**Kick-off memo: stone bridge saw for small worktop shops**

Small shops that make kitchen and bath tops want a CNC saw they can order from a catalogue and run with one person. We will build them a four-and-a-half-axis stone bridge saw. Four axes move together, and the blade is set square or to a 45° mitre before a cut.

**What it has to do**
- Take trade slabs of 3,200 x 2,000 mm, up to 800 kg. They are stored on edge. One person must get a slab from upright to flat on the saw within 60 s, without a second crane lift.
- Make square cuts anywhere on the slab through 60 mm of stone, and 45° mitres through 40 mm.
- Use the blades shops already own: 400 mm or 16 inch, bore 50 mm.
- Traverse at 25 m/min or more, and cut within 1 mm over a full slab.

**Where it stands**
- Floor space is 6.6 x 4.2 m with every part swung out. Working height is at most 2.8 m.
- It stands on an ordinary concrete floor, with no masonry or foundations. It is delivered as one load of no more than 4,000 kg.
- Supply is 380 V three-phase, 24 kW. Water is at 3 bar and air at 7 bar.
- Water and abrasive slurry reach everything near the cut, all day.
- Electrical equipment is to IEC 60204-1. A failed hose or air supply must not drop a load.

**Business**
- 120 a year, at 30,000 US dollars ex works.
- We are a steel fabrication shop. Our mills take parts up to the size of a saw head, so nothing as long as the frame can be milled. Our one press brake cannot form deep, closed shapes.

The designer's answer:

x runs across from the middle of the table, y rearward from the front base beam, z up from the floor. Masses of assemblies are estimates until the first machine is weighed.

## What slab and blade demand

1. **Travel follows the slab.** A 400 mm blade 60 mm deep needs √(200² − 140²) = 143 mm of run-out. X travels 3,700 mm, so the blade's centre passes each slab end by 250. Y travels 2,100. The blade stands 145 mm off the turning axis C, so half a turn of the head brings it to the far edge.

2. **Feed force is capped at 1,200 N.** The 15 kW motor gives 49 N m, only 245 N at the blade's rim, but a blunt blade can push back harder. Head and drives are sized for the cap, which the controller enforces.

## Laying 800 kg flat

3. **The table tips.** A fixed table with a suction lifter needs an 800 kg crane lift for every slab. This table hinges at its front edge and rises 85° to meet the slab.

4. **Two 80 mm hydraulic cylinders lift it.** Slab and table (about 590 kg) need 13.6 kN x 1.02 m = 13.9 kN m. At 60 bar the cylinders give 60.3 kN x 0.28 m = 16.9 kN m. A full lift takes 6.2 l; at 10 l/min that is 37 s. A counterbalance valve is flanged on each cylinder, so a burst hose leaves the oil shut in.

5. **Two swing-up stops carry the slab's lower edge.** The left one takes 5.3 kN. Its arm is S355, 44 x 25 mm, and sees 5,330 N x 99 mm / 4,583 mm³ = 115 MPa.

6. **The head parks beside the table.** At rear left, turned 90°, the guard clears the table's side by 44 mm. The motor's tail stays 28 mm from the left wall.

## One frame, no long milling

7. **The bridge moves and the table stays.** A table sliding under a fixed bridge sweeps its own 2,000 mm plus the same 2,100 mm of travel. That leaves 50 mm at each end of the 4.2 m for frame and covers, and the lift cylinders would have to travel too. The brief rules out loose rails on masonry walls. Both walls, the base and a rear tie are therefore one weldment of S235 hollow section on nine levelling feet.

8. **On frame and beam, only the pads are ground.** Rails and racks sit on welded flat bars, ground and drilled after stress relief. This suits a shop that can't mill the frame, and the price. Long rails are pushed against datum pins.

9. **The beam is a ladder of two 180 x 80 x 8 tubes.** Each carries a rail. With simply supported ends, 1,200 N at mid-span bends it rearward by F·L³/48EI = 0.4 mm over 4,640 mm. Twist comes on top, as does the give of posts, ram and fork; both must be worked out before accuracy is put to a test.

## What each axis needs and gets

10. **Y and X use three equal rack drives.** 3,000 rpm / 20 x 200 mm a turn = 30 m/min. Each gives 2.8 kN against 1.2 kN of feed. One Y motor would need a cross shaft over 4.5 m long; two motors also square the bridge electronically.

11. **Z uses a 32 x 10 ball screw through a 3:1 reducer.** It is rated at 12 kN; ram and head weigh about 2.9 kN. The motor's brake holds them. At its lower limit a 400 mm blade stands 18 mm deep in the timber and 24 mm above the slat screws. With 20 mm more travel it would pass them by only 4 mm, and a 16 inch one by less than 1 mm; struck steel can throw segments.

12. **C uses a hollow strain-wave reducer.** Feed at the blade's offset asks 1,200 N x 0.145 m = 174 N m; the drive is rated at 234. The reducer's bearing sees 1,200 N x 0.61 m = 730 N m of an allowed 800. In a mitre the cut lies 162 mm off the axis and the blade hangs 44 mm lower. That makes 195 N m on the drive and 785 on the bearing, before the head's own off-centre weight, so the feed cap should be lower still in a mitre. The weight's share, upright too, must be worked out and the cap set from it before release; the controller still allows 1,200 N at any tilt.

13. **Tilt is an air cylinder that presses the cradle on one of two screw stops.** A servo would add any angle, but the brief asks for two and the price argues against another drive. At 45° the cylinder gives 3,300 N x 0.152 m = 500 N m. Check valves in its ports hold it when air fails.

14. **The motor carries the blade directly.** A belt would need its own guard and spindle.

## Keeping slurry out and cables alive

15. **Pleated bellows cover rails and screw.** The C flange's rim forms a splash labyrinth with drains. Blade flanges, cable sleeve and bridge housings are stainless.

16. **Three drag chains feed the ram.** The head's lines then hang through the hollow C axis and twist over a 1.1 m free length. The laser lead and water hose cross at the tilt axis, so a mitre doesn't pull on them.

17. **The cabinet stands in the right wall's outer bay.** The emergency stop brakes all drives, then removes their torque and opens two contactors in series.

## Making 120 a year

- **Frame, table, beam:** sawn tube and laser-cut plate, welded. Castings would need patterns for little gain at this volume.
- **Ram, fork, cradle:** welded plate; bearing seats and eyes are bored after welding.
- **Covers:** 2 mm sheet. The X motor's hood is two halves welded along the top, because the brake can't form it whole.
- **Flanges, pins, sleeves:** turned.
- **Slats:** planed pine, screwed down so that a shop can replace them.
- **Bought:** rails, racks, reducers, servos, ball screw, saw motor, cylinders, valves, chains, bellows, controls.

## Assembly and service

1. Weld, relieve, grind, drill and paint the frame; level it; fit Y rails and racks.
2. Pin the cylinders to the frame; hang the table on its hinge pins; pin the rods to it.
3. Set the carriages on the Y blocks; lower the beam on them.
4. Build ram and saddle on the bench; hang them on the X blocks.
5. Bolt on the fork; shim and pin the cradle; fit blade and guard.
6. Fit cabinet, power pack, chains, covers and console.

Jack screws set the rack mesh from the side. The guard's cover hangs on two pins while its knobs are out, so the saw could start with it loose. Before release, a safety switch that only the tightened cover closes must stop saw and feeds as the emergency stop does. This need is missed: still to be worked out are how the knobs close the switch, its place out of the slurry, and its two-channel lead through the C axis to the safety relay. The blade's run-down needs timing against the knobs.

## Check against the brief

- **Slab 3,200 x 2,000 mm:** met; the slats cover exactly that.
- **800 kg, one person, 60 s:** met by calculation. Lowering the slab takes 4.2 l on the cylinders' rod sides, 25 s at 10 l/min, if the throttles are set no slower.
- **Square cuts anywhere, 60 mm:** met. 95 mm lies under the motor. At the rear edge the blade's centre stops 30 mm short, so the cut runs 2.3 mm deeper into the timber.
- **Mitre, 40 mm:** met for depth, 52 mm; missed in some edge strips, as listed below.
- **Blades:** met; the water jets' block clears a 16 inch blade by nearly 5 mm.
- **25 m/min:** met, 30.
- **1 mm accuracy:** not shown; the beam's bend alone takes 0.4. To be tested once the rest is worked out.
- **Floor space:** met, about 5.95 x 3.8 m with the console swung out.
- **Height:** met, 2.53 m with the ram fully up.
- **No foundations:** not shown; nine levelling feet, each with a hole for a floor anchor. With a slab on they carry 4.7 kN each on average; the worst foot's pressure on ordinary concrete is still to be worked out.
- **4,000 kg:** about 3,500 estimated; to be weighed.
- **24 kW:** to be tested. Saw (15 / 0.9) and all servos at full rating add up to 24.3 kW, but they don't peak together. The table pump runs only with the head parked. The load of a real cut, with the 24 V supply, has to be worked out first, and the controller must keep the total under 24 kW.
- **Water at 3 bar, slurry:** to be tested.
- **Air at 7 bar:** met; the tilt forces are worked out at that pressure.
- **IEC 60204-1:** to be tested.
- **Hose or air failure:** valves provided; to be tested.
- **30,000 dollars:** not costed; parts and hours must be priced before release.
- **120 a year:** not shown; hours per machine must be set against the shop's capacity.

Limits and open points:

- A mitre along x misses about 30 mm at the front or 190 mm at the rear, depending on the blade's lean. A question for the buyer: must mitres reach these strips too? Y would need 30 + 190 = 220 mm more travel, for a depth of about 4.0 m. Walls, rails, racks, bellows and the Y chain would have to be worked out for it.
- With the head tilted, X ends 100 mm sooner on the side to which the motor's tail points, to keep it off the wall. At the other end the controller leaves X its full travel, or a mitre along y would miss the last 13 mm of a full slab: 1,850 − 162 = 1,688 mm, past the slab's edge at 1,600. The head tilts, and turns while tilted, only with X 100 mm short of both ends.
- Tilted, the blade hangs 44 mm lower, so the controller ends Z 44 mm sooner, or it would cut the slat screws. The switch dog stands at the upright limit and doesn't guard this one, nor do the X dogs guard the tilted X limit. Before release, both axes need switches that stop them at these limits while the head is tilted.
- The head's lines twist 320° a metre at either end of C; they are made for 360.

The model still lacks the guard cover's safety switch and the switches for the tilted X and Z limits, and gives Y only its 2,100 mm of travel.

design.py (build123d, millimetres) builds the pieces and their assembly, and ends with product, the parts list, where each made piece names the folder of its shop programs. Its other words: bodies: what moves as one, the first standing still; joins: how the copies of a body hold; joints: a tree, each at 0 in the pose drawn; stops: copies that meet at the end of a range; loops: pins that close a linkage; couples: gears, screws, belts and cables; cables: drawn only; order: each copy with the way it comes from, and how far; show: about six seconds of the product at work; slings: cloth or cord fast to two bodies; carries: the load of its use; yearly: how many are made in a year; spec: the ratings, loads, sizes and flows of such a product; drives: what moves each axis; tools: tool points with their payload. Part 1 of 8:

FILE: design.py
"""Four-and-a-half-axis stone bridge saw: frame, bridge (Y), saddle (X), ram (Z), fork (C), cradle (A), blade and tipping table."""
import math
from collections import namedtuple
from functools import cache

from build123d import *
from build123d.build_common import Builder


def sin(degrees):
    return math.sin(math.radians(degrees))


def cos(degrees):
    return math.cos(math.radians(degrees))


def tan(degrees):
    return math.tan(math.radians(degrees))


def both(value):
    return -value, value


# ================================================================== sizes
# x runs across from the table's middle, y rearward from the front of the front base beam, z up from the floor.
Tube = namedtuple("Tube", "w h wall")
Screw = namedtuple("Screw", "standard d length")

# ---- shop standards
BEND_RADIUS = {2: 2.5, 3: 4, 4: 5, 5: 6}  # inside radius by sheet thickness
EDGE_BREAK = 0.3  # on the cut edges of sheets that a hand or a cable meets
TUBE_CORNER = 1.5  # outside corner radius of hollow sections, in walls
SHEET, DRILL_POINT, LEAD_IN, PIN_PLAY, SEAT_PLAY, KEY_ROOM = 2, 118, 0.5, 0.05, 0.04, 0.3
CAP, BUTTON, HEXAGON, GRUB = "ISO4762", "ISO7380", "ISO4017", "ISO4026"
PITCH = {3: 0.5, 4: 0.7, 5: 0.8, 6: 1, 8: 1.25, 10: 1.5, 12: 1.75, 16: 2, 20: 2.5}
TAP_DRILL = {3: 2.5, 4: 3.3, 5: 4.2, 6: 5, 8: 6.8, 10: 8.5, 12: 10.2, 16: 14, 20: 17.5}
CLEARANCE = {3: 3.4, 4: 4.5, 5: 5.5, 6: 6.6, 8: 9, 10: 11, 12: 13.5, 16: 17.5}
COUNTERBORE = {8: 15, 10: 18}
CAP_HEAD = {3: 5.5, 4: 7, 5: 8.5, 6: 10, 8: 13, 10: 16, 12: 18, 16: 24}
BUTTON_HEAD = {4: 7.6, 5: 9.5, 6: 10.5, 8: 14}
SOCKET = {3: 2.5, 4: 3, 5: 4, 6: 5, 8: 6, 10: 8, 12: 10, 16: 14}
ACROSS_FLATS = {4: 7, 5: 8, 6: 10, 10: 16, 12: 18, 20: 30}
CIRCLIP = {25: (23.9, 1.2), 35: (33, 1.5), 40: (37.5, 1.75), 50: (47, 2)}  # DIN 471 groove and thickness by shaft

# ---- frame
WALL_X, WALL_W, WALL_TOP, WALL_FRONT, WALL_REAR = 2355, 200, 1080, -440, 2710
WALL_IN, WALL_OUT, WALL_MID = WALL_X - WALL_W / 2, WALL_X + WALL_W / 2, (WALL_FRONT + WALL_REAR) / 2
TOP_BEAM, LEG, SILL, BRACE = Tube(WALL_W, 150, 8), Tube(180, WALL_W, 8), Tube(WALL_W, 200, 6), Tube(150, WALL_W, 6)  # walls of all tubes
BASE_BEAM, STRINGER, TIE = Tube(200, 200, 8), Tube(100, 150, 5), Tube(100, 150, 5)
BEAM_UNDER = WALL_TOP - TOP_BEAM.h
BASE_LOW, BASE_TOP, BASE_Z = 140, 140 + BASE_BEAM.h, 140 + BASE_BEAM.h / 2
BASE_YS, LEG_YS, TIE_Y = (100, 1790), (-75, 1965), 2550
LEG_FRONT, LEG_REAR = LEG_YS[0] - LEG.w / 2, LEG_YS[1] + LEG.w / 2
SILL_FRONT, SILL_REAR = LEG_FRONT + LEG.w, LEG_REAR - LEG.w
STRINGER_X = 1100
FRONT_BRACE, REAR_BRACE = (LEG_FRONT - WALL_FRONT, 48), (TIE_Y - TIE.w / 2 - LEG_REAR, 37)  # reach, and lean from the vertical
SKIN_T, SKIN_TOP, SKIN_FRONT = 5, 1066, -400
POCKET_T, POCKET_YS, POCKET_MOUTH, POCKET_BACK, POCKET_ZS = 4, (SILL_FRONT, 1620), 35, 195, (550, 715)
FOOT_T, TOE, TOE_GUSSET_H, GUSSET_T, LEVEL_SCREW_X = 20, 50, 75, 8, 126
MIDDLE_FOOT_X, MIDDLE_FOOT_T = 850, 15
HEEL_HOLE_X, ANCHOR_HOLE, ANCHOR_Y = 70, 18, 44  # every foot has a levelling screw and a hole for an M16 floor anchor
LUG_T, LUG_YS, LUG_H, LUG_NECK, LUG_BASE, LUG_EYE = 12, (18, 1872), 257, 75, 205, 40
REST_PAD = 100

# ---- red caps and troughs; their middle lies outboard of the wall's
COVER_SHIFT, END_PLATE_T = 16, 12
HOOD_W, HOOD_TOP, HOOD_H, HOOD_NOSE, HOOD_TAIL, HOOD_R = 262, 1245, 120, 174, 81, 18
CHIN_W, CHIN_SHIFT, CHIN_FACE, CHIN_H, CHIN_FOOT = 216, 5, 99, 197, 165
TROUGH_H, TROUGH_T, TROUGH_LEGS, TROUGH_EDGES, TROUGH_SCREW_XS, TROUGH_PITCH = 35, 3, (35, 70), (-103, 139), (-80, 78), 700
TROUGH_L = WALL_REAR - WALL_FRONT + END_PLATE_T - 2 * HOOD_TAIL
PENDANT, PENDANT_Z, PENDANT_LEAN, PENDANT_MAGNET, MAGNET_PITCH = (65, 150, 22), 1167, 20, (30, 4), 44

# ---- table
TABLE_W, TABLE_D, TABLE_Y, TABLE_LOW, TABLE_TUBE, DECK_T = 3230, 2000, 950, 350, Tube(100, 100, 5), 3
TABLE_Z, TABLE_TOP, TABLE_FRONT = TABLE_LOW + TABLE_TUBE.h / 2, TABLE_LOW + TABLE_TUBE.h, TABLE_Y - TABLE_D / 2
HINGE_X, HINGE_Y, HINGE_Z, HINGE_PIN, HINGE_R, TABLE_TIP = MIDDLE_FOOT_X, -72, 272, 40, 35, 85
JOIST_XS = (-(TABLE_W - TABLE_TUBE.w) / 2, -HINGE_X, 0, HINGE_X, (TABLE_W - TABLE_TUBE.w) / 2)
SLATS, SLAT_PITCH, SLAT_W, SLAT_H, SLAT_SINK = 14, 235, 145, 70, 50
BRACKET_W, BRACKET_ZS, BRACKET_T, BRACKET_SCREW_X, BRACKET_EDGE, HINGE_SEAT_T = 160, (185, 310), 12, 62, 20, 8
KNUCKLE_T, KNUCKLE_BUSH, HINGE_GAP, EAR_T = 25, 44, 27, 20
LEAF_W, LEAF_YS, LEAF_T, HINGE_PAD_T, LEAF_SCREW_X, LEAF_SCREW_YS = 205, (-108, -4), 15, 20, 78, (-88, -40)
HINGE_RIB_X, HINGE_RIB_H, HINGE_RIB_T = 47, 92, 20
LEAF_LOW = TABLE_LOW - HINGE_PAD_T - LEAF_T
STOP_XS, STOP_Z, STOP_L, STOP_W, STOP_T, STOP_SWING = (-610, 1310), 402, 176, 44, 25, 95
STOP_PLAY = 2
STOP_BAR, STOP_BAR_ENDS, STOP_GAP, STOP_PLATE, STOP_PLATE_T = 22, (-15, 45), STOP_T + STOP_PLAY, 90, 12
STOP_HOLE = 13
PLUNGER_UP, PLUNGER_THREAD, PLUNGER_PIN, PLUNGER_STROKE, PLUNGER_L, PLUNGER_KNOB = 32, 12, 6, 7, 20, (20, 10)  # locks the raised arm

# ---- lift cylinders and their valve
LIFT_BASE, LIFT_EYE = (345, 85), (1222, 297)  # y, z
LIFT_BORE, LIFT_ROD, LIFT_TUBE, LIFT_STROKE, LIFT_CLOSED, LIFT_PIN, LIFT_EYE_W, LIFT_GAP, LIFT_LUG_R = 80, 45, 95, 630, 890, 35, 40, 42, 40
LIFT_DRAWN = math.dist(LIFT_BASE, LIFT_EYE)
LIFT_SLOPE = math.degrees(math.atan2(LIFT_EYE[1] - LIFT_BASE[1], LIFT_EYE[0] - LIFT_BASE[0]))
LIFT_LUG_BORE = LIFT_PIN + 0.3
LIFT_PORTS, VALVE_PAD, HOLDING_VALVE = (125, 760), (60, 100, 62), 45  # the pad's width, length and face; the valve's height on it
VALVE_X, VALVE_Z, VALVE_BLOCK, HOSE_PITCH, UNION = 2108, 235, (95, 90, 60), 36, (22, 18)  # G3/8 unions
PIPE, PIPE_OFF, PIPE_CLAMP, PIPE_CLAMP_YS, PIPE_CLAMP_X, TEE_BLOCK = 12, 15, (64, 30, 30), (550, 1350), 560, (80, 90, 66)
SWITCH_D, SWITCH_HOLE, SWITCH_L, SWITCH_GAP, SWITCH_TAB, TAB_DROP = 12, 12.5, 54, 2, (80, 55, 10), 36  # M12 x 1 inductive switches

# ---- pose and travel
# Beyond each end of the working travel a switch trips, and the drive has the rest of the overrun and the buffer's stroke to stop in.
BRIDGE_Y, SADDLE_X, Y_TRAVEL, X_TRAVEL, TRIP, OVERRUN = 850, -710, (-620, 1480), 3700, 2, 12
Y_RANGE, X_REACH = (Y_TRAVEL[0] - OVERRUN, Y_TRAVEL[1] + OVERRUN), X_TRAVEL // 2 + OVERRUN
Z_TRAVEL, Z_OVERRUN = (-230, 50), 6  # at the top, the tilted motor still turns under saddle, beam and bellows
Z_RANGE = (Z_TRAVEL[0] - Z_OVERRUN, Z_TRAVEL[1] + Z_OVERRUN)
X_RANGE, C_RANGE, MITRE = (-X_REACH - SADDLE_X, X_REACH - SADDLE_X), (-360, 360), 45
Y_MID = BRIDGE_Y + sum(Y_RANGE) / 2

# ---- size 30 profile rails with flanged blocks, module 2 helical racks, and the pads that carry them
RAIL_W, RAIL_H, RAIL_WAIST, RAIL_PITCH, RAIL_SINK, GUIDE_H = 28, 26, 20.5, 80, 12, 42
BLOCK_W, BLOCK_BODY, BLOCK_L, BLOCK_STEEL, BLOCK_FLANGE, BLOCK_HOLES = 90, 58, 97.4, 70, 16, (26, 36)
RACK, RACK_BACK, RACK_HOLE_Y, RACK_PITCH, RACK_SINK = 24, 22, 13, 125, 7
PINION_R, PINION_W, PINION_DROP, PINION_TURN = 100 / math.pi, 22, 55, 200  # 30 teeth; a turn moves 200
RAIL_PAD_W, Z_PAD_W, RACK_PAD_W, PAD_T = 45, 40, 25, 15.5
DATUM_PIN, DATUM_PROUD, DATUM_PITCH = (5, 16), 4, 640  # the long rails are pushed against a row of pins
Y_RAIL_X, Y_RAIL_L, Y_RACK_L, X_RAIL_L, X_RACK_L, Z_RAIL_L = 2310, 2640, 2250, 4240, 3875, 700
PLATE_T = 25  # of carriages, saddle, shelves and fork

# ---- size 120 planetary reducers and 130 servos
REDUCER_FLANGE, REDUCER_L, REDUCER_PILOT, REDUCER_HOLES, REDUCER_SHAFT, REDUCER_KEY, MESH_PLAY = 120, 125, 90, 46, 25, (8, 3), 2
Servo = namedtuple("Servo", "flange length pilot circle screw shaft shaft_l flange_t")
FEED_SERVO, Z_SERVO, C_SERVO = Servo(130, 175, 110, 145, 8, 22, 50, 14), Servo(130, 215, 110, 145, 8, 22, 50, 14), Servo(80, 135, 70, 90, 5, 19, 40, 8)
FEED_RATIO, PINION_WASHER, SMALL_KEY = 20, (34, 3), (6, 2.5)  # a key's width, and how far it stands out
JACK_BLOCK, JACK_GAP, JACK_L = (25, 12), 7, 25  # a screw in this block pushes the reducer into mesh

# ---- carriages and beam
CARRIAGE_XS, CARRIAGE_L, Y_BLOCK_Y, Y_DRIVE_X, Y_DRIVE_Y = (2247, 2528), 520, 190, 2439, -160
CARRIAGE_LOW = WALL_TOP + PAD_T + GUIDE_H
CARRIAGE_TOP = CARRIAGE_LOW + PLATE_T
POST_X, POST_FOOT_T, POST_CAP_T, POST_BOLT_XS, POST_BOLT_Y, POST_DOWEL, POST_DOWEL_Y = 2360, 20, 6, (2285, 2350), 113, 12, 60
CHORD, CHORD_ZS, RUNGS, RUNG_PITCH = Tube(180, 80, 8), (1385, 1565), 9, 485
BEAM_END, BEAM_TOP, BEAM_FACE = POST_X - CHORD.h / 2, CHORD_ZS[1] + CHORD.h / 2, BRIDGE_Y - CHORD.w / 2
X_DRIVE_Y = BRIDGE_Y + 4
BUFFER, BUFFER_POST_W, BUFFER_POST_T, Y_POST, X_POST, X_POST_Y = (30, 30, 8, 20), 60, 20, (90, 70), (40, 21), 40  # a post's height, and its buffer's
STRIKER_X, STRIKER = 82, (90, 50, 12)
DOG_L, DOG_T, DOG_H, Y_SWITCH_X, Y_SWITCH_Y, X_SWITCH_XS, X_SWITCH_Y = 40, 12, PAD_T + RACK, 2369, 238, (-205, -165), 782

# ---- bellows and end housings
# A fold is two walls of cloth on a thin stiffener, and shuts to "shut". Shut, the covers are 213 (X), 96 (Y rear) and 44 (Z) long, in gaps of 218, 108 and 55.
Bellows = namedtuple("Bellows", "width depth holes fold shut")
Y_BELLOWS, Y_BELLOWS_TOP = Bellows(246, 122, (116, 88), 45, 3), 1238
X_BELLOWS, X_BELLOWS_FRONT, X_BELLOWS_Z = Bellows(370, 257, (120, 7), 33, 3), 683, 1494.5
Z_BELLOWS, Z_BELLOWS_BACK = Bellows(60, 39, (24, 12), 12, 2), 40  # on the Z rails, under the blocks
FOLD_OPENS, CLOTH, CUFF, BELLOWS_FRAME_T, BELLOWS_BRACKET_T = 1.8, 0.5, 6, 3, 12  # a fold opens to so many times its depth
HOUSING_ZS, HOUSING_HALF, HOUSING_ROOF = (1242, 1320, 1700), 263, 185
HOUSING_SKIRT, HOUSING_SCREW_YS, SKIRT_SCREW_YS = 1116, both(225), (-120, 70)
X_WINDOW = (X_BELLOWS_FRONT - BRIDGE_Y - 4, X_BELLOWS_FRONT + X_BELLOWS.depth - BRIDGE_Y + 4)

# ---- saddle
SADDLE_W, SADDLE_ZS, X_BLOCK_X, Z_BLOCK_ZS, Z_RAIL_X = 480, (1332, 1820), 190, (1525, 1776), 95
SADDLE_BACK = BEAM_FACE - PAD_T - GUIDE_H
SADDLE_FACE = SADDLE_BACK - PLATE_T
SHELF_TOP, SHELF_REAR, SHELF_SCREW_XS = BEAM_TOP + PAD_T + RACK / 2 + PINION_DROP, 975, (125, 175, 220)
NUT_BRACKET, NUT_TOP, NUT_SCREW_X, NUT_SCREW_PITCH = (146, 70, 50), 1637, 38, 24
MOTOR_COVER_W, MOTOR_COVER_H, MOTOR_COVER_YS, MOTOR_COVER_FOOT = 220, 315, (775, 925), 26
OILER, OILER_X, OILER_Z = (30, 50, 22), 224, 1565
OIL_HOLE, SADDLE_OIL_HOLES, Y_OILER, Y_OIL_HOLE = 18, ((-215, 1475), (215, 1475), (-215, 1645)), (2462, 30), (2472, 110)

# ---- ram
C_Y, RAM_W, RAM_PLATE_T, RAM_LOW, RAM_TOP, Z_PAD_T, Z_RAIL_Z = 440, 296, 20, 1365, 2100, 29.5, 1745
RAM_BACK = SADDLE_FACE - GUIDE_H - Z_PAD_T
RAM_FACE, RAM_FLOOR = RAM_BACK - RAM_PLATE_T, RAM_LOW + PLATE_T
WEB_T, WEB_X, WEB_H, WEB_L, TOP_SHELF = 10, 128, 280, 260, (200, 162)
SCREW_Y, SCREW_D, SCREW_LEAD, SCREW_TOP, SCREW_L, JOURNAL, JOURNAL_L, SCREW_END, SCREW_END_L = 641, 32, 10, 1942, 525, 25, 65, 18, 30
NUT_D, NUT_L, NUT_FLANGE, NUT_CIRCLE, NUT_ANGLES = 50, 90, (80, 62, 12), 65, (0, 45, 135, 180, 225, 315)
BEARING, BEARING_LAND, BEARING_GRIP = (25, 52, 15), 33.6, 0.03  # 7205 and 6205
BEARING_BLOCK, BEARING_LIP, BLOCK_SCREW_X, BLOCK_SCREW_PITCH, RETAINER_T, RETAINER_HOLES = (94, 70, 45), 44, 37, 22, 8, (22, 25)
RETAINER_GAP = 0.5  # the outer rings stand so far out of their block, so that the retainer clamps them
SPACER_L, LOCK_NUT, COUPLING, COUPLING_Z, Z_RATIO = 18, (38, 7), (55, 75), SCREW_TOP + JOURNAL_L, 3
Z_BUFFER, Z_BUFFER_X, Z_BUFFER_Y, Z_LUG = (25, 20, 6, 18), 61, 622, (25, 30, 25)
SHROUD_W, SHROUD_FOOT, SHROUD_GAP, SHROUD_ZS = 92, 24, 3, (1988, 2088)  # the guard over the coupling
Z_SWITCH_X, Z_SWITCH_Z, Z_DOG_H = -134, 1707, 32  # one switch on the saddle passes over a dog at each end of the travel
PAN_HALF, PAN_T, PAN_REAR = 130, 6, SADDLE_FACE - 2  # closes the ram under its rails and screw
SCREW_BELLOWS, BOOT_FLANGE, BOOT_HOLES = Bellows(62, 62, (), 13, 2), (66, 64), ((-26, -25), (26, 25))
HANGER_X, HANGER_T, HANGER_ROOT, HANG_Z, HANGER_EYE, RISER_X = 62, 5, (1960, 2090), 2400, 56, 128  # the head's lines hang from this eye down the C axis

# ---- C drive: size 45 hollow strain wave reducer and HTD 5M belt
WAVE_FLANGE, WAVE_FLANGE_T, WAVE_CIRCLE, WAVE_SCREWS, WAVE_BODY, WAVE_DEPTH, WAVE_OUT_Z, WAVE_L = 195, 16, 180, 18, 160, 44, 32, 85
WAVE_BORE, WAVE_SHAFT, WAVE_OUT, WAVE_OUT_CIRCLE, WAVE_IN, WAVE_IN_CIRCLE, WAVE_RATIO = 52, 62, 134, 100, 70, 61, 100
BELT_PITCH, BELT_W, BELT_TEETH, PULLEY_TEETH, BELT_SPAN, BELT_LINE, GROOVE_W, GROOVE_DEPTH = 5, 15, 90, (40, 60), 98.7, 0.57, 3, 2.2
PULLEY_Z, PULLEY_H, PULLEY_SEAT = RAM_LOW + WAVE_L - WAVE_OUT_Z - 1, 18, 2
BELT_TAKE_UP, NUT_PLATE_T = 2, 5  # the motor slides so far each way to tension the belt
DECK_Z, MOTOR_DECK_T, PILLAR_D, PILLAR_X, PILLAR_YS = 1446, 12, 20, 100, (-60, 100)
SLEEVE, SLEEVE_BORE, SLEEVE_COLLAR, SLEEVE_BEARING, SLEEVE_FLOAT = 50, 44, (56, 10), (50, 66, 8), 0.5
C_FLANGE_D, C_FLANGE_LOW, C_RIM, C_RIM_H, FORK_CIRCLE = 290, 1310, 8, 44, 230
DRAINS, DRAIN_D, C_SWITCH_CIRCLE, C_SWITCH_ANGLE = 8, 14, 244, 247.5
C_FLANGE_FLOOR = RAM_LOW - WAVE_OUT_Z + 0.7

# ---- ram cover
COVER_W, COVER_FRONT, COVER_REAR, COVER_CORNER, COVER_KINK, COVER_TOP, COVER_LEAN = 300, 290, 640, 20, 1660, 2475, 6.5
COVER_SCREW_ZS, COVER_NOTCH = ((1420, 1600), (1930, 2050)), (500, 1675, 1880)
BADGE_W, BADGE_L, BEVEL_L, BEVEL_RELIEF = 108, 750, 18, 1  # the raised panel's flat face
BEVEL_H = (SHEET + BEND_RADIUS[SHEET]) - BEND_RADIUS[SHEET] * cos(45) + BEVEL_L * sin(45)

# ---- fork and cradle; x and y count from the C axis
FORK_W, FORK_YS, CHEEK_T, CHEEK_LOW, FORK_HOOD_H, FORK_HOOD_REAR = 300, (-168, 170), 20, 1020, 106, -10
FORK_UNDER, CHEEK_X = C_FLANGE_LOW - PLATE_T, FORK_W / 2 - CHEEK_T
PIVOT_Y, PIVOT_Z, PIVOT_PIN, PIVOT_FLANGE, PIVOT_CIRCLE, PIVOT_BUSH = 60, 1085, 30, (70, 10), 52, (30, 38, 25, 46, 4)
CRADLE_T, CRADLE_YS, FINGER_W, FINGER_L, FINGER_STOP, STOP_BLOCK = 20, (-85, 245), 30, 115, 95, (32, 40, 20)
PIVOT_SHIM = (30, 42, 2)  # chosen on fitting from 0.5 to 3.5 thick, to take up the weldments' scatter
EAR_X = CHEEK_X - PIVOT_SHIM[2] - PIVOT_BUSH[4] - 0.1 - PLATE_T
TILT_X, TILT_ANCHOR, TILT_EYE, TILT_BORE, TILT_BODY, TILT_BODY_L, TILT_ROD, TILT_STROKE = -54, (-135, 1214), (222, 1151), 80, 86, 161, 20, 110
TILT_CLOSED, TILT_PIN, TILT_PIN_L, TILT_EYE_W, TILT_CHECK = 259, 12, 45, 19.5, (18, 22)
TILT_GAP, TILT_LUG_T, TILT_LUG_BORE = TILT_EYE_W + 1, 12, TILT_PIN + 0.03  # each eye stands between two lugs, which are reamed in line after welding
TILT_DRAWN = math.dist(TILT_ANCHOR, TILT_EYE)
TILT_SLOPE = math.degrees(math.atan2(TILT_EYE[1] - TILT_ANCHOR[1], TILT_EYE[0] - TILT_ANCHOR[0]))

# ---- saw motor, blade and guard
SHAFT_Z, SAW_FACE, SAW_L, SAW_D, SAW_FEET, SAW_BOLT_X, SAW_BOLT_YS, SAW_CIRCLE = 935, -105, 477, 210, 112, 70, (-45, 185), 150
SPINDLE, SPINDLE_KEY, SPINDLE_THREAD, SPINDLE_SHOULDER, SPINDLE_NUT = 35, (10, 3), 30, 13, (46, 15)  # M30 x 2, left hand
BLADE_Y, BLADE_D, BLADE_BORE, BLADE_T, BLADE_SEGMENTS, BLADE_FLANGE_D, OUTER_FLANGE_T = -145, 400, 50, 2.4, 28, 130, 18
GUARD_T, GUARD_FACE, GUARD_LOW, GUARD_TOP, GUARD_XS = 6, -175, -87, 217, (-287, 232)  # heights count from the shaft
GUARD_SLOPE_X, GUARD_CUT, GUARD_MARGIN, GUARD_KNOB_Z, GUARD_KNOB_HOLE, GUARD_LUG = -123, (105, 110), 3, -66, 8.4, (26, 10)
GUARD_PIN, GUARD_PIN_XS = (8, 50), (-112, 96)  # the cover hangs on two pins while its knobs are out
NUT_CAP_W, NUT_CAP_ZS, NUT_CAP_RIM, NUT_CAP_T, NUT_CAP_LIP, NUT_CAP_BOSS, NUT_CAP_BOSS_T = 117, (-80, 47), 16, 10, 15, 56, 4  # its lip lies level in a mitre cut, 52 over the blade's edge
JET_X, JET_Z, JET_D, JET_SPREAD, MANIFOLD = 213, 93, 5, 3.5, (25, 50, 48)  # clears a 16 inch blade
WATER_BORE = 13  # 1/2 inch hose
LASER_AT, LASER_AIM, LASER_D, LASER_L, LASER_BLOCK = (192, 184), 40, 16, 70, (30, 25, 50)

# ---- console and its arm
ARM_PAD, ARM_PAD_Z, ARM_PLATE_T, ARM_SCREWS, HUB_OUT = (110, 152), 604, 12, (42, 68), 40
ARM, ARM_Z, ARM_REACH, ARM_TOP, HUB_H, HUB_PIN, HUB_BUSH, HUB_CAP = Tube(60, 60, 4), 634, 720, 1005, 124, 30, (30, 34, 26, 42, 2), (62, 10)
HUB_SEAT, HUB_SOCKET, HUB_SPIGOT, HUB_WASHER = 42, 8, 13.2, (8.4, 18, 2, 0.6)
SWIVEL_D, SWIVEL_H, SPIGOT_D, SPIGOT_BORE, SPIGOT_FLANGE_T, SPIGOT_CIRCLE, SPIGOT_GROOVE = 82, 82, 50, 34, 18, 66, 45
SPIGOT_NECK, SWIVEL_LUG, SWIVEL_LUG_UP, SWIVEL_LIP = 47, (24, 16, 20), 10, 1  # the swivel's clamp and stop
CONSOLE_TURN, CONSOLE_W, CONSOLE_H, CONSOLE_BACK, CONSOLE_FACE, CONSOLE_NOSE, SHELF_ZS = 33, 490, 500, 185, 45, -230, (45, 90)
CONSOLE_BASE_T, CONSOLE_LIP, CONSOLE_LEAN = 4, 28, 6
PANE, PANE_T, PANE_BED, PANE_ROOM = (400, 232), 2, 1, 1.5
SCREEN, SCREEN_Z, SCREEN_BODY, BEZEL_T, BUTTON_Z, BUTTON_XS, KEYBOARD = (430, 262), 232, (396, 228, 48), 7, 50, (10, 100, 180), (380, 135, 14)
# The arm swings forward until the hub's corner meets the bracket, and back until the arm meets the bracket's edge.
ARM_RANGE = (45 - math.degrees(math.asin((HUB_OUT - 2) / (ARM.w / 2 - 2) / math.sqrt(2))),
             math.degrees(math.acos(ARM.w / 2 / math.hypot(HUB_OUT, ARM_PAD[0] / 2)) - math.atan2(ARM_PAD[0] / 2, HUB_OUT)))
# The console turns until the head of the screw in its flange meets the lug at the sleeve's rear.
SWIVEL_SWING = 180 - math.degrees(math.asin(SWIVEL_LUG[0] / SWIVEL_D) + math.asin(CAP_HEAD[8] / SWIVEL_D))
SWIVEL_RANGE = (-SWIVEL_SWING - CONSOLE_TURN, SWIVEL_SWING - CONSOLE_TURN)

# ---- drag chains and their trays
CHAIN_W, CHAIN_H, CHAIN_PITCH, CHAIN_CHEEK, CHAIN_BAR, CHAIN_FLOOR, CHAIN_HOLES = 100, 55, 62, 6, 5, 5, 25
Y_CHAIN_X, Y_CHAIN_R, Y_CHAIN_ENDS, Y_CHAIN_LOOP, SHOE_T = 2590, 100, (1500, BRIDGE_Y + 270), 1930, 5
Y_CHAIN_Z = CARRIAGE_TOP + SHOE_T + CHAIN_H / 2 - 2 * Y_CHAIN_R
X_CHAIN_Y, X_CHAIN_Z, X_CHAIN_START, X_CHAIN_RUN, X_CHAIN_R, X_CHAIN_BOW = Y_CHAIN_ENDS[1] - 90, 1378, 80, 1440, 220, (1500, 20)  # the upper run bows
Z_CHAIN_X, Z_CHAIN_R, Z_CHAIN_LOOP, Z_CHAIN_END, CHAIN_PLATE_T = 245, 120, 2200, 1800, 5
Z_CHAIN_Y = RAM_FACE - CHAIN_PLATE_T - CHAIN_H / 2 + 2 * Z_CHAIN_R
X_CHAIN_TOP = X_CHAIN_Z + X_CHAIN_R * (1 + cos(X_CHAIN_BOW[1])) + X_CHAIN_BOW[0] * (1 - cos(X_CHAIN_BOW[1]))
TRAY_W, TRAY_H, TRAY_SHIFT, X_TRAY_L, Y_TRAY_L, TRAY_BRACKET_T = 134, 40, -12, 2200, 1230, 10
MAST_T, MAST_TOP, MAST_DEPTH, MAST_FOOT_T, CHAIN_ARM_T, CHAIN_ARM_W, LOOM_R, LOOM_TIGHT_R = 3, 1960, 66, 5, 4, 76, 90, 70

# ---- cabinet, power pack and service plate in the right wall's outer bay
CABINET_XS, CABINET_YS, CABINET_H, CABINET_T, BACKPLANE_T, BACKPLANE_OUT, DOOR_LIP = (2260, 2660), (380, 1480), 585, 3, 5, 28, 24
CABINET_L, CABINET_D = CABINET_YS[1] - CABINET_YS[0], CABINET_XS[1] - CABINET_XS[0]
DOOR_FRAME_T, DOORWAY, MULLION, DOOR_LAP, DOOR_OFF, DOOR_RETURN = 5, (460, 494), 70, 26, 13.5, 12  # the door's face stands DOOR_OFF from the frame
DOOR, DOOR_Y, DOOR_SEAL = tuple(size + 2 * DOOR_LAP for size in DOORWAY), (MULLION + DOORWAY[0]) / 2, (16, 16)  # the seal is squeezed to 11.5
DOOR_HINGE, DOOR_HINGE_PIN, DOOR_HINGE_OUT, DOOR_HINGE_Z, DOOR_LEAF, DOOR_LEAF_HOLES = (12, 40), (7, 25), 8, 180, (72, 3), (-47, -65)
LOCK_X, LOCK_D, LOCK_SPINDLE, LOCK_SQUARE, LOCK_CAM, CAM_RAMP = DOORWAY[0] / 2 - 25, 22, 12, 8, (45, 14, 4), (12, 6)
LOCK_L = DOOR_OFF + DOOR_FRAME_T
DOOR_EARTH_X, EARTH_CLIP_X, EARTH_BOW = -180, 280, (160, 140)  # a door's stud stands near its hinges; its lead rises to it in a bow from a clip on the floor
CLIP_W, CLIP_T, CLIP_BEND, CLIP_HOLE, CLIP_SCREW_X, CLIP_END, CLIP_LEGS = 12, 0.8, 1.5, 5.3, 11.5, 17.5, 1.8  # P-clip 6 x 12
LINER_W, LINER_T, LINER_LIP, LINER_RUN, LINER_ARC = 14.4, 1.5, 0.8, 4, 275
Unit = namedtuple("Unit", "sold_as size grams spots")  # size: wide, high, deep; spots: along and up its plate
CABINET_UNITS = {
    "Inverter": Unit("frequency inverter 18.5 kW, 380 V, 37 A, with its own heat sink and fans, DC braking and safe torque off", (190, 320, 190), 7500, [(-395, 65)]),
    "Servo drive": Unit("AC servo drive 400 V, 8 A, 24 A peak, EtherCAT, safe torque off", (70, 180, 170), 1900, [(x, 130) for x in (-255, -170, -85, 80, 165)]),
    "Motion controller": Unit("5-axis CNC motion controller, 24 V, 32 inputs, 16 outputs, EtherCAT", (180, 100, 55), 900, [(305, 175)]),
    "Power supply": Unit("power supply 380 V to 24 V, 10 A, 240 W", (65, 125, 115), 1000, [(450, 160)]),
    "Mains filter": Unit("three-phase mains filter 63 A", (190, 80, 75), 1800, [(-395, -185)]),
    "Circuit breaker": Unit("moulded-case circuit breaker 63 A, 3 poles, with type B residual current release, 300 mA", (90, 130, 75), 1150, [(-248, -160)]),
    "Main contactor": Unit("contactor 65 A, 3 poles, 24 V coil, mirror contact", (75, 125, 120), 1300, [(-160, -160), (-78, -160)]),
    "Branch breakers": Unit("miniature circuit breakers on a rail: 50 A and 25 A, 3 poles, and 4 A, 2 poles", (144, 90, 75), 1000, [(115, -175)]),
    "Pump starter": Unit("motor starter 2.2 kW with overload relay, 24 V coil", (45, 130, 100), 550, [(455, -20)]),
    "Safety relay": Unit("two-channel safety relay, 24 V, with delayed contacts", (45, 100, 115), 300, [(385, -20)]),
    "Terminal rail": Unit("terminal rail, 40 ways with fuses and earth terminals", (300, 50, 48), 900, [(342, -195)]),
}
SERVICE_PLATE, SERVICE_FOOT, SERVICE_Y = (320, 520), 110, 200
SERVICE_UNITS = {
    "Air unit": Unit("air filter and regulator G1/4, 10 bar, with pressure switch", (60, 170, 65), 520, [(-100, 390)]),
    "Tilt valve": Unit("pneumatic solenoid valve 5/2, G1/4, 24 V DC, two coils, on a sub-base with exhaust throttles", (160, 60, 45), 420, [(55, 430)]),
    "Water valve": Unit("water solenoid valve G1/2, 24 V DC, 10 bar, with flow switch", (70, 130, 70), 780, [(-100, 150)]),
    "Oil pump": Unit("automatic way-oil pump 2 l, 24 V, four outlets, with level switch", (150, 220, 125), 2400, [(55, 190)]),
}
UNIT_TAB, BOARD, BOARD_T, BOARD_HOLES, BOARD_AT, BOARD_STANDOFF = (16, 3), (120, 70), 1.6, (56, 31), (280, 10), 10
OUTPUTS, OUTPUT_PITCH, BOARD_ROW, BOARD_INPUT_X, BOARD_SUPPLY_X = 8, 12, 27, -20, 36
GROMMET_LIP, CABLE_HOLE, ARM_HOLE, LOOM_WINDOW = 3, 56, 25, (CHAIN_W, CHAIN_H, 10)
POWER, ENCODER, SIGNAL, SAW_LEAD, WATER, AIR, OIL, HYDRAULIC, EARTH = 10, 7, 5, 16, 18, 6, 4, 14, 6  # diameters of cables and hoses
CLIP_AXIS = CLIP_T + LINER_T + EARTH / 2
# Every cable leaves the cabinet through a seal of its own in an entry plate.
Lane = namedtuple("Lane", "d layer across goal")
LAYER = 10
LANES = {  # through the roof into the loom
    "left Y power": Lane(POWER, 1, 38, "tray"), "left Y encoder": Lane(ENCODER, 1, 27.5, "tray"),
    "right Y power": Lane(POWER, -1, 38, "carriage"), "right Y encoder": Lane(ENCODER, -1, 29.3, "carriage"),
    "X power": Lane(POWER, 1, -1, "saddle"), "X encoder": Lane(ENCODER, 1, 8.5, "saddle"),
    "Z power": Lane(POWER, -1, 13, "ram"), "Z encoder": Lane(ENCODER, -1, 21.8, "ram"),
    "C power": Lane(POWER, -1, -5, "ram"), "C encoder": Lane(ENCODER, -1, 4, "ram"),
    "switch 2": Lane(SIGNAL, 0, 33, "carriage"), "switch 3": Lane(SIGNAL, 0, 24, "carriage"), "switch 4": Lane(SIGNAL, 1, 15, "saddle"), "switch 5": Lane(SIGNAL, 1, 20.5, "saddle"),
    "switch 6": Lane(SIGNAL, -1, -35.5, "ram"), "switch 7": Lane(SIGNAL, -1, -41, "ram"), "switch 8": Lane(SIGNAL, 0, 10, "saddle"), "switch 9": Lane(SIGNAL, 0, 3, "ram"),
    "saw": Lane(SAW_LEAD, -1, -19, "ram"), "laser": Lane(SIGNAL, -1, -30, "ram"),
}
FRONT_LEADS = {"panel": (9, 0, -6), "stop": (7, 0, 6), "water": (SIGNAL, -17, -8), "tilt": (SIGNAL, -17, 8), "oil": (SIGNAL, -8, -19), "air": (SIGNAL, -8, 19), "earth": (EARTH, 17, 8)}
REAR_LEADS = {"table switch": (SIGNAL, -13, -6), "pump": (11, 0, 0), "table valve": (6, 13, -8)}  # diameter, and place in the plate
FAN, FAN_T, FAN_HOLES, ISOLATOR_Z, MAINS_GLAND = 200, 35, 110, 130, (40, 45, 27)  # the gland's thread, flats and bore
PACK_AT, PACK_TANK, PACK_FOOT_T = (2355, 1690), (190, 290, 250), 5

# ================================================================== where the pieces stand
SIDES = (-1, 1)
UP, DOWN, FRONT, BACK, LEFT, RIGHT = Rot(0, 0, 0), Rot(180, 0, 0), Rot(90, 0, 0), Rot(-90, 0, 0), Rot(0, -90, 0), Rot(0, 90, 0)  # where a piece's z points
SIDEWAYS = Plane.YZ.location  # a piece's x and y lie along y and z
ALONG_Y, HALF_TURN = Rot(0, 0, 90), Rot(0, 0, 180)
PLACE, SCREW = {}, {}


def row(count, pitch):
    """Evenly spaced values about zero."""
    return [(k - (count - 1) / 2) * pitch for k in range(count)]


def grid(xs, ys, z=0):
    return [Pos(x, y, z) for x in xs for y in ys]


def ring(circle, count, z=0, start=0):
    return [Pos(circle / 2 * cos(a), circle / 2 * sin(a), z) for a in (start + 360 * k / count for k in range(count))]


def on(parents, *spots):
    """The same spots on every copy of a piece, or on every one of a list of places."""
    return [parent * spot for parent in (PLACE[parents] if isinstance(parents, str) else parents) for spot in spots]


def screws(name, standard, d, length, places):
    """A set of screws; each place is the middle of the face that the head bears on, with z out of the work."""
    SCREW[name], PLACE[name] = Screw(standard, d, length), places


# ---- frame; on a wall, x points outward
WALLS = [Pos(-WALL_X, WALL_MID) * HALF_TURN, Pos(WALL_X, WALL_MID)]
LEGS = [Pos(s * WALL_X, y) * Rot(0, 0, 90 - 90 * s) for s in SIDES for y in LEG_YS]
END_YS = (WALL_FRONT - END_PLATE_T / 2, WALL_REAR + END_PLATE_T / 2)
MIDDLE_FEET = grid(row(3, MIDDLE_FOOT_X), BASE_YS[:1]) + grid(both(MIDDLE_FOOT_X), BASE_YS[1:])
LEVELLERS = on(LEGS, Pos(LEVEL_SCREW_X, 0, FOOT_T)) + on(MIDDLE_FEET, Pos(HEEL_HOLE_X, LEVEL_SCREW_X, MIDDLE_FOOT_T))


def brace_place(x, y, toward, reach, lean):
    return Plane((x, y, BEAM_UNDER - reach / tan(lean)), x_dir=(0, toward * sin(lean), cos(lean)), z_dir=(toward, 0, 0)).location * Pos(0, BRACE.w / 2)


PLACE |= {
    "Top beam": on(WALLS, Pos(0, 0, WALL_TOP - TOP_BEAM.h / 2) * ALONG_Y),
    "Leg": on(LEGS, Pos(0, 0, (FOOT_T + BEAM_UNDER) / 2) * LEFT),
    "Foot plate": LEGS,
    "Toe gusset": on(LEGS, *[Pos(WALL_W / 2, y, FOOT_T) * FRONT for y in both(LEG.w / 2 - 2 * GUSSET_T)]),
    "Levelling nut": LEVELLERS,
    "Left sill": [Pos(-WALL_X, sum(LEG_YS) / 2, BASE_Z) * ALONG_Y],
    "Right sill": [Pos(WALL_X, sum(LEG_YS) / 2, BASE_Z) * ALONG_Y],
    "Front brace": [brace_place(x, LEG_FRONT, -1, *FRONT_BRACE) for x in both(WALL_X)],
    "Rear brace": [brace_place(x, LEG_REAR, 1, *REAR_BRACE) for x in both(WALL_X)],
    "Left skin": [Pos(-WALL_IN, 0, BASE_TOP) * SIDEWAYS],
    "Right skin": [Pos(WALL_IN - SKIN_T, 0, BASE_TOP) * SIDEWAYS],
    "Wall pocket": [Pos(-WALL_IN, POCKET_YS[0], BASE_TOP) * HALF_TURN * FRONT],
    "Pocket end": [Pos(-WALL_IN, POCKET_YS[1], BASE_TOP) * HALF_TURN * FRONT],
    "Wall end plate": [Pos(s * WALL_X, y, WALL_TOP) * Rot(0, 0, 90 - 90 * s) * FRONT for s in SIDES for y in END_YS],
    "Front base beam": [Pos(0, BASE_YS[0], BASE_Z)],
    "Rear base beam": [Pos(0, BASE_YS[1], BASE_Z)],
    "Stringer": [Pos(x, sum(BASE_YS) / 2, BASE_Z) * ALONG_Y for x in both(STRINGER_X)],
    "Rear tie": [Pos(0, TIE_Y, WALL_TOP - TIE.h / 2)],
    "Middle foot": on(MIDDLE_FEET, Pos(0, 0, (MIDDLE_FOOT_T + BASE_LOW) / 2) * LEFT),
    "Middle foot plate": MIDDLE_FEET,
    "Lifting lug": [Pos(s * (WALL_IN - SKIN_T), y, BASE_TOP) * Rot(0, 0, 90 + 90 * s) * FRONT for s in SIDES for y in LUG_YS],
    "Rest pad": grid(both(MIDDLE_FOOT_X), BASE_YS[1:], BASE_TOP),
    "Inner trough": on(WALLS, Pos(TROUGH_EDGES[0], 0, WALL_TOP) * Rot(0, 0, -90)),
    "Outer trough": on(WALLS, Pos(TROUGH_EDGES[1], 0, WALL_TOP) * ALONG_Y),
}
screws("Levelling screw", HEXAGON, 20, 45, [Pos(at.position.X, at.position.Y, 45) for at in LEVELLERS])
screws("Trough screw", BUTTON, 5, 12, on(WALLS, *grid(TROUGH_SCREW_XS, row(5, TROUGH_PITCH), WALL_TOP + TROUGH_T)))

# ---- caps; on a hood, y points along the wall toward the bridge
HOODS = [Pos(s * (WALL_X + COVER_SHIFT), y, HOOD_TOP) * turn for s in SIDES for y, turn in zip(END_YS, (UP, HALF_TURN))]
CHINS = [Pos(x, END_YS[0] - HOOD_NOSE, HOOD_TOP - HOOD_H) for x in both(WALL_X + CHIN_SHIFT)]
PLACE |= {
    "Hood": on(HOODS, SIDEWAYS),
    "Hood side": on(HOODS, Pos(-HOOD_W / 2) * SIDEWAYS, Pos(HOOD_W / 2 - SHEET) * SIDEWAYS),
    "Chin": on(CHINS, SIDEWAYS),
    "Chin side": on(CHINS, Pos(-CHIN_W / 2) * SIDEWAYS, Pos(CHIN_W / 2 - SHEET) * SIDEWAYS),
    "Pendant": [Pos(WALL_X + COVER_SHIFT, END_YS[0] - HOOD_NOSE, PENDANT_Z) * FRONT * Rot(0, 0, PENDANT_LEAN)],
}
PLACE["Pendant magnet"] = on("Pendant", *grid([0], both(MAGNET_PITCH / 2)))
screws("Hood screw", BUTTON, 6, 12, on(HOODS, *grid(both(0.35 * HOOD_W), [0])))

# ---- table
HINGES, LIFT_BASES, LIFT_EYES = (grid(both(HINGE_X), [y], z) for y, z in ((HINGE_Y, HINGE_Z), LIFT_BASE, LIFT_EYE))
STOPS = [Pos(x, TABLE_FRONT, STOP_Z) * FRONT for x in STOP_XS]
LEAF_DOWELS = grid(both(LEAF_SCREW_X), [sum(LEAF_SCREW_YS) / 2])
STOP_HANDS = (UP, Rot(0, 180, 0))  # both arms lie toward the table's middle
PLUNGERS = on(STOPS, Pos(0, PLUNGER_UP, STOP_GAP + STOP_PLATE_T))
REAR_BEAM_FACE = BASE_YS[1] - BASE_BEAM.w / 2
FRONT_BEAM_BACK, STRINGER_FACE = BASE_YS[0] + BASE_BEAM.w / 2, STRINGER_X - STRINGER.w / 2
LIFT_BARRELS = [at * Rot(LIFT_SLOPE - 90, 0, 0) * turn for at, turn in zip(LIFT_BASES, (UP, HALF_TURN))]  # their valves face each other


def either_side(gap, thickness):
    """Two plates across x, that gap apart."""
    return Pos(-gap / 2 - thickness) * SIDEWAYS, Pos(gap / 2) * SIDEWAYS


def in_stops(depth, *spots):
    return [stop * Pos(0, 0, depth) * hand * spot for stop, hand in zip(STOPS, STOP_HANDS) for spot in spots]


PLACE |= {
    "Table rail": grid([0], [TABLE_Y + y for y in both((TABLE_D - TABLE_TUBE.w) / 2)], TABLE_Z),
    "Joist": [Pos(x, TABLE_Y, TABLE_Z) * ALONG_Y for x in JOIST_XS],
    "Inner noggin": grid(both(HINGE_X / 2), [TABLE_Y], TABLE_Z),
    "Outer noggin": grid(both((HINGE_X + JOIST_XS[-1]) / 2), [TABLE_Y], TABLE_Z),
    "Inner deck": on([Pos(0, TABLE_Y, TABLE_TOP)], HALF_TURN, UP),
    "Outer deck": on([Pos(0, TABLE_Y, TABLE_TOP)], HALF_TURN * Pos(HINGE_X), Pos(HINGE_X)),
    "Slat": [Pos(x, TABLE_Y, TABLE_TOP + DECK_T) * ALONG_Y for x in row(SLATS, SLAT_PITCH)],
    "Hinge seat": [Pos(x, 0, sum(BRACKET_ZS) / 2) * FRONT for x in both(HINGE_X)],
    "Hinge bracket": [Pos(x, -HINGE_SEAT_T, sum(BRACKET_ZS) / 2) * FRONT for x in both(HINGE_X)],
    "Hinge ear": on(HINGES, *either_side(HINGE_GAP, EAR_T)),
    "Hinge pad": grid(both(HINGE_X), [0], TABLE_LOW - HINGE_PAD_T),
    "Hinge rib": on(grid(both(HINGE_X), [TABLE_FRONT], TABLE_LOW), *[Pos(x) * SIDEWAYS for x in both(HINGE_RIB_X)]),
    "Hinge leaf": grid(both(HINGE_X), [0], LEAF_LOW),
    "Leaf dowel": on(grid(both(HINGE_X), [0], LEAF_LOW), *LEAF_DOWELS),
    "Knuckle": on(HINGES, Pos(-KNUCKLE_T / 2) * SIDEWAYS),
    "Knuckle bush": on(HINGES, Pos(-KNUCKLE_T / 2) * RIGHT),
    "Hinge pin": on(HINGES, Pos(-HINGE_GAP / 2 - EAR_T) * RIGHT),
    "Hinge circlip": on(HINGES, Pos(HINGE_GAP / 2 + EAR_T + 0.5) * RIGHT),
    "Base lug": on(LIFT_BASES, *either_side(LIFT_GAP, EAR_T)),
    "Table lug": on(LIFT_EYES, *either_side(LIFT_GAP, EAR_T)),
    "Lift barrel": LIFT_BARRELS,
    "Holding valve": on(LIFT_BARRELS, Pos(VALVE_PAD[2], 0, LIFT_PORTS[0]) * RIGHT),
    "Tee block": [Pos(0, FRONT_BEAM_BACK, VALVE_Z) * BACK],
    "Pipe clamp": [*[Pos(STRINGER_FACE, y, VALVE_Z) * LEFT for y in PIPE_CLAMP_YS], Pos(PIPE_CLAMP_X, FRONT_BEAM_BACK, VALVE_Z) * BACK * ALONG_Y],
    "Lift rod": on(LIFT_EYES, Rot(LIFT_SLOPE - 90, 0, 0)),
    "Lift pin": on(LIFT_BASES + LIFT_EYES, Pos(-LIFT_GAP / 2 - EAR_T) * RIGHT),
    "Lift circlip": on(LIFT_BASES + LIFT_EYES, Pos(LIFT_GAP / 2 + EAR_T + 0.5) * RIGHT),
    "Stop bar": in_stops(STOP_GAP / 2, Pos(0, -(STOP_W + STOP_BAR) / 2), Rot(0, 0, STOP_SWING) * Pos(0, (STOP_W + STOP_BAR) / 2)),
    "Stop plate": on(STOPS, Pos(0, 0, STOP_GAP)),
    "Stop plunger": PLUNGERS,
    "Stop plunger pin": PLUNGERS,
    "Slab stop": in_stops(STOP_GAP / 2, UP),
    "Valve block": [Pos(VALVE_X, REAR_BEAM_FACE, VALVE_Z) * FRONT],
    "Switch tab": [Pos(0, REAR_BEAM_FACE, TABLE_LOW - TAB_DROP)],
}
TABLE_SWITCH = Pos(0, REAR_BEAM_FACE - 0.6 * SWITCH_TAB[1], TABLE_LOW - SWITCH_GAP) * DOWN
screws("Slat screw", CAP, 8, 30, on("Slat", *grid(both((TABLE_D - TABLE_TUBE.w) / 2), [0], SLAT_H - SLAT_SINK)))
screws("Hinge bracket screw", CAP, 12, 30, on("Hinge bracket", *grid(both(BRACKET_SCREW_X), both((BRACKET_ZS[1] - BRACKET_ZS[0]) / 2 - BRACKET_EDGE), BRACKET_T)))
screws("Leaf screw", CAP, 12, 30, on(on("Hinge leaf", *grid(both(LEAF_SCREW_X), LEAF_SCREW_YS)), DOWN))
screws("Stop pivot", CAP, 12, 50, on("Stop plate", Pos(0, 0, STOP_PLATE_T)))
screws("Valve block screw", CAP, 8, 70, on("Valve block", *grid(both(0.36 * VALVE_BLOCK[0]), [0], VALVE_BLOCK[2])))

screws("Holding valve screw", CAP, 8, 55, on("Holding valve", *grid(both(0.4 * VALVE_PAD[1]), [0], HOLDING_VALVE)))
screws("Tee block screw", CAP, 8, 75, on("Tee block", *grid([0], both(0.4 * TEE_BLOCK[1]), TEE_BLOCK[2])))
screws("Pipe clamp screw", CAP, 6, 40, on("Pipe clamp", Pos(0, 0, PIPE_CLAMP[2])))

# ---- Y guides
def rail_holes(length):
    return row(int((length - 18) // RAIL_PITCH) + 1, RAIL_PITCH)


def rack_holes(length):
    return row(int(length // RACK_PITCH), RACK_PITCH)


def datum_holes(length):
    return grid(row(int(length // DATUM_PITCH) + 1, DATUM_PITCH), [-(RAIL_W + DATUM_PIN[0]) / 2])


def guide_screws(axis, length):
    screws(f"{axis} rail screw", CAP, 8, 25, on(f"{axis} rail", *grid(rail_holes(length), [0], RAIL_H - RAIL_SINK)))
    screws(f"{axis} block screw", CAP, 10, 40, on(f"{axis} block", *grid(*map(both, BLOCK_HOLES), GUIDE_H + PLATE_T)))


def rack_screws(axis, length):
    screws(f"{axis} rack screw", CAP, 6, 30, on(f"{axis} rack", *grid(rack_holes(length), [RACK_HOLE_Y], RACK - RACK_SINK)))


Y_ENDS = (BRIDGE_Y + Y_RANGE[0] - CARRIAGE_L / 2, BRIDGE_Y + Y_RANGE[1] + CARRIAGE_L / 2)
Y_BUFFERS = [Pos(x, y + end * BUFFER[1], WALL_TOP + Y_POST[1]) * look for x in both(WALL_X) for y, end, look in zip(Y_ENDS, SIDES, (BACK * HALF_TURN, FRONT))]
PLACE |= {
    "Y rail": [Pos(x, Y_MID, WALL_TOP + PAD_T) * ALONG_Y for x in both(Y_RAIL_X)],
    "Y block": [Pos(x, BRIDGE_Y + y, WALL_TOP + PAD_T) * ALONG_Y for x in both(Y_RAIL_X) for y in both(Y_BLOCK_Y)],
    "Y rack": [Pos(s * (Y_DRIVE_X - PINION_R), Y_MID + Y_DRIVE_Y, WALL_TOP + PAD_T) * Rot(0, 0, 90 * s) for s in SIDES],
    "Y buffer post": Y_BUFFERS,
}
PLACE |= {"Y rail pad": PLACE["Y rail"], "Y rack pad": on("Y rack", Pos(0, RACK_HOLE_Y))}
guide_screws("Y", Y_RAIL_L)
rack_screws("Y", Y_RACK_L)

# ---- bridge; the left carriage plate and post foot are the right ones turned over
BRIDGE = Pos(0, BRIDGE_Y)
TURNED_OVER = (Rot(0, 180, 0), UP)
X_BUFFERS = [Pos(s * (X_REACH + STRIKER_X + BUFFER[1]), BRIDGE_Y + X_POST_Y, BEAM_TOP + X_POST[1]) * Rot(0, 0, -90 * s) * FRONT for s in SIDES]
Y_DRIVES = [Pos(x, BRIDGE_Y + Y_DRIVE_Y, CARRIAGE_TOP) * ALONG_Y for x in both(Y_DRIVE_X)]
HOUSING_X = sum(CARRIAGE_XS) / 2
PLACE |= {
    "Carriage plate": [Pos(s * Y_RAIL_X, BRIDGE_Y, CARRIAGE_LOW + PLATE_T / 2) * turn for s, turn in zip(SIDES, TURNED_OVER)],
    "Post foot": [Pos(s * POST_X, BRIDGE_Y, CARRIAGE_TOP + POST_FOOT_T / 2) * turn for s, turn in zip(SIDES, TURNED_OVER)],
    "Post dowel": [Pos(x, BRIDGE_Y + y, CARRIAGE_LOW + 3) for x in both(POST_BOLT_XS[0]) for y in both(POST_DOWEL_Y)],
    "End post": [Pos(x, BRIDGE_Y, (CARRIAGE_TOP + POST_FOOT_T + BEAM_TOP) / 2) * LEFT for x in both(POST_X)],
    "Post cap": grid(both(POST_X), [BRIDGE_Y], BEAM_TOP),
    "Chord": [BRIDGE * Pos(0, 0, z) for z in CHORD_ZS],
    "Rung": [Pos(x, BRIDGE_Y, sum(CHORD_ZS) / 2) * LEFT for x in row(RUNGS, RUNG_PITCH)],
    "X rail": [Pos(0, BEAM_FACE - PAD_T, z) * FRONT for z in CHORD_ZS],
    "X block": [Pos(SADDLE_X + x, BEAM_FACE - PAD_T, z) * FRONT for z in CHORD_ZS for x in both(X_BLOCK_X)],
    "X rack": [Pos(0, X_DRIVE_Y - PINION_R, BEAM_TOP + PAD_T) * HALF_TURN],
    "X buffer post": X_BUFFERS,
    "Bellows bracket": [Pos(s * (BEAM_END + BELLOWS_BRACKET_T / 2), X_BELLOWS_FRONT, X_BELLOWS_Z) * RIGHT for s in SIDES],
    "Housing": [Pos(x, BRIDGE_Y, CARRIAGE_TOP) * SIDEWAYS for x in both(HOUSING_X)],
    "Housing inner side": [Pos(s * (CARRIAGE_XS[0] - SHEET / 2), BRIDGE_Y, CARRIAGE_TOP) * SIDEWAYS for s in SIDES],
    "Housing left side": [Pos(-CARRIAGE_XS[1] - SHEET / 2, BRIDGE_Y, CARRIAGE_TOP) * SIDEWAYS],
    "Housing right side": [Pos(CARRIAGE_XS[1] + SHEET / 2, BRIDGE_Y, CARRIAGE_TOP) * SIDEWAYS],
    "Concertina bellows Y front": [Pos(x, WALL_FRONT, Y_BELLOWS_TOP) * BACK for x in both(WALL_X + COVER_SHIFT)],
    "Concertina bellows Y rear": [Pos(x, BRIDGE_Y + CARRIAGE_L / 2, Y_BELLOWS_TOP) * BACK for x in both(WALL_X + COVER_SHIFT)],
    "Concertina bellows X left": [Pos(-BEAM_END, X_BELLOWS_FRONT, X_BELLOWS_Z) * RIGHT],
    "Concertina bellows X right": [Pos(SADDLE_X + SADDLE_W / 2, X_BELLOWS_FRONT, X_BELLOWS_Z) * RIGHT],
}
PLACE |= {"X rail pad": PLACE["X rail"], "X rack pad": on("X rack", Pos(0, RACK_HOLE_Y)), "Housing skirt": PLACE["Housing inner side"]}
PLACE["Buffer stud"] = PLACE["Buffer"] = Y_BUFFERS + X_BUFFERS
for axis, length in (("X", X_RAIL_L), ("Y", Y_RAIL_L)):
    PLACE[f"{axis} datum pin"] = on(on(f"{axis} rail", *datum_holes(length)), Pos(0, 0, DATUM_PROUD - DATUM_PIN[1]))
Y_SWITCHES = grid([Y_SWITCH_X], [BRIDGE_Y + y for y in both(Y_SWITCH_Y)], WALL_TOP + DOG_H + SWITCH_GAP)  # they look down, and pass over their dogs
X_SWITCHES = grid([SADDLE_X + x for x in X_SWITCH_XS], [X_SWITCH_Y], BEAM_TOP + DOG_H + SWITCH_GAP)
PLACE["Y switch dog"] = [at * Pos(0, end + s * (TRIP + DOG_L / 2), -SWITCH_GAP) * ALONG_Y for at, end, s in zip(Y_SWITCHES, Y_TRAVEL, SIDES)]
PLACE["X switch dog"] = [at * Pos(s * (X_TRAVEL / 2 + TRIP + DOG_L / 2) - SADDLE_X, 0, -SWITCH_GAP) for at, s in zip(X_SWITCHES, SIDES)]
BELLOWS = {  # kind, length as drawn, and how much longer and shorter it gets
    "Concertina bellows Y front": (Y_BELLOWS, BRIDGE_Y - CARRIAGE_L / 2 - WALL_FRONT, Y_RANGE[1], -Y_RANGE[0]),
    "Concertina bellows Y rear": (Y_BELLOWS, WALL_REAR - BRIDGE_Y - CARRIAGE_L / 2, -Y_RANGE[0], Y_RANGE[1]),
    "Concertina bellows X left": (X_BELLOWS, BEAM_END + SADDLE_X - SADDLE_W / 2, X_RANGE[1], -X_RANGE[0]),
    "Concertina bellows X right": (X_BELLOWS, BEAM_END - SADDLE_X - SADDLE_W / 2, -X_RANGE[0], X_RANGE[1]),
}
guide_screws("X", X_RAIL_L)
rack_screws("X", X_RACK_L)
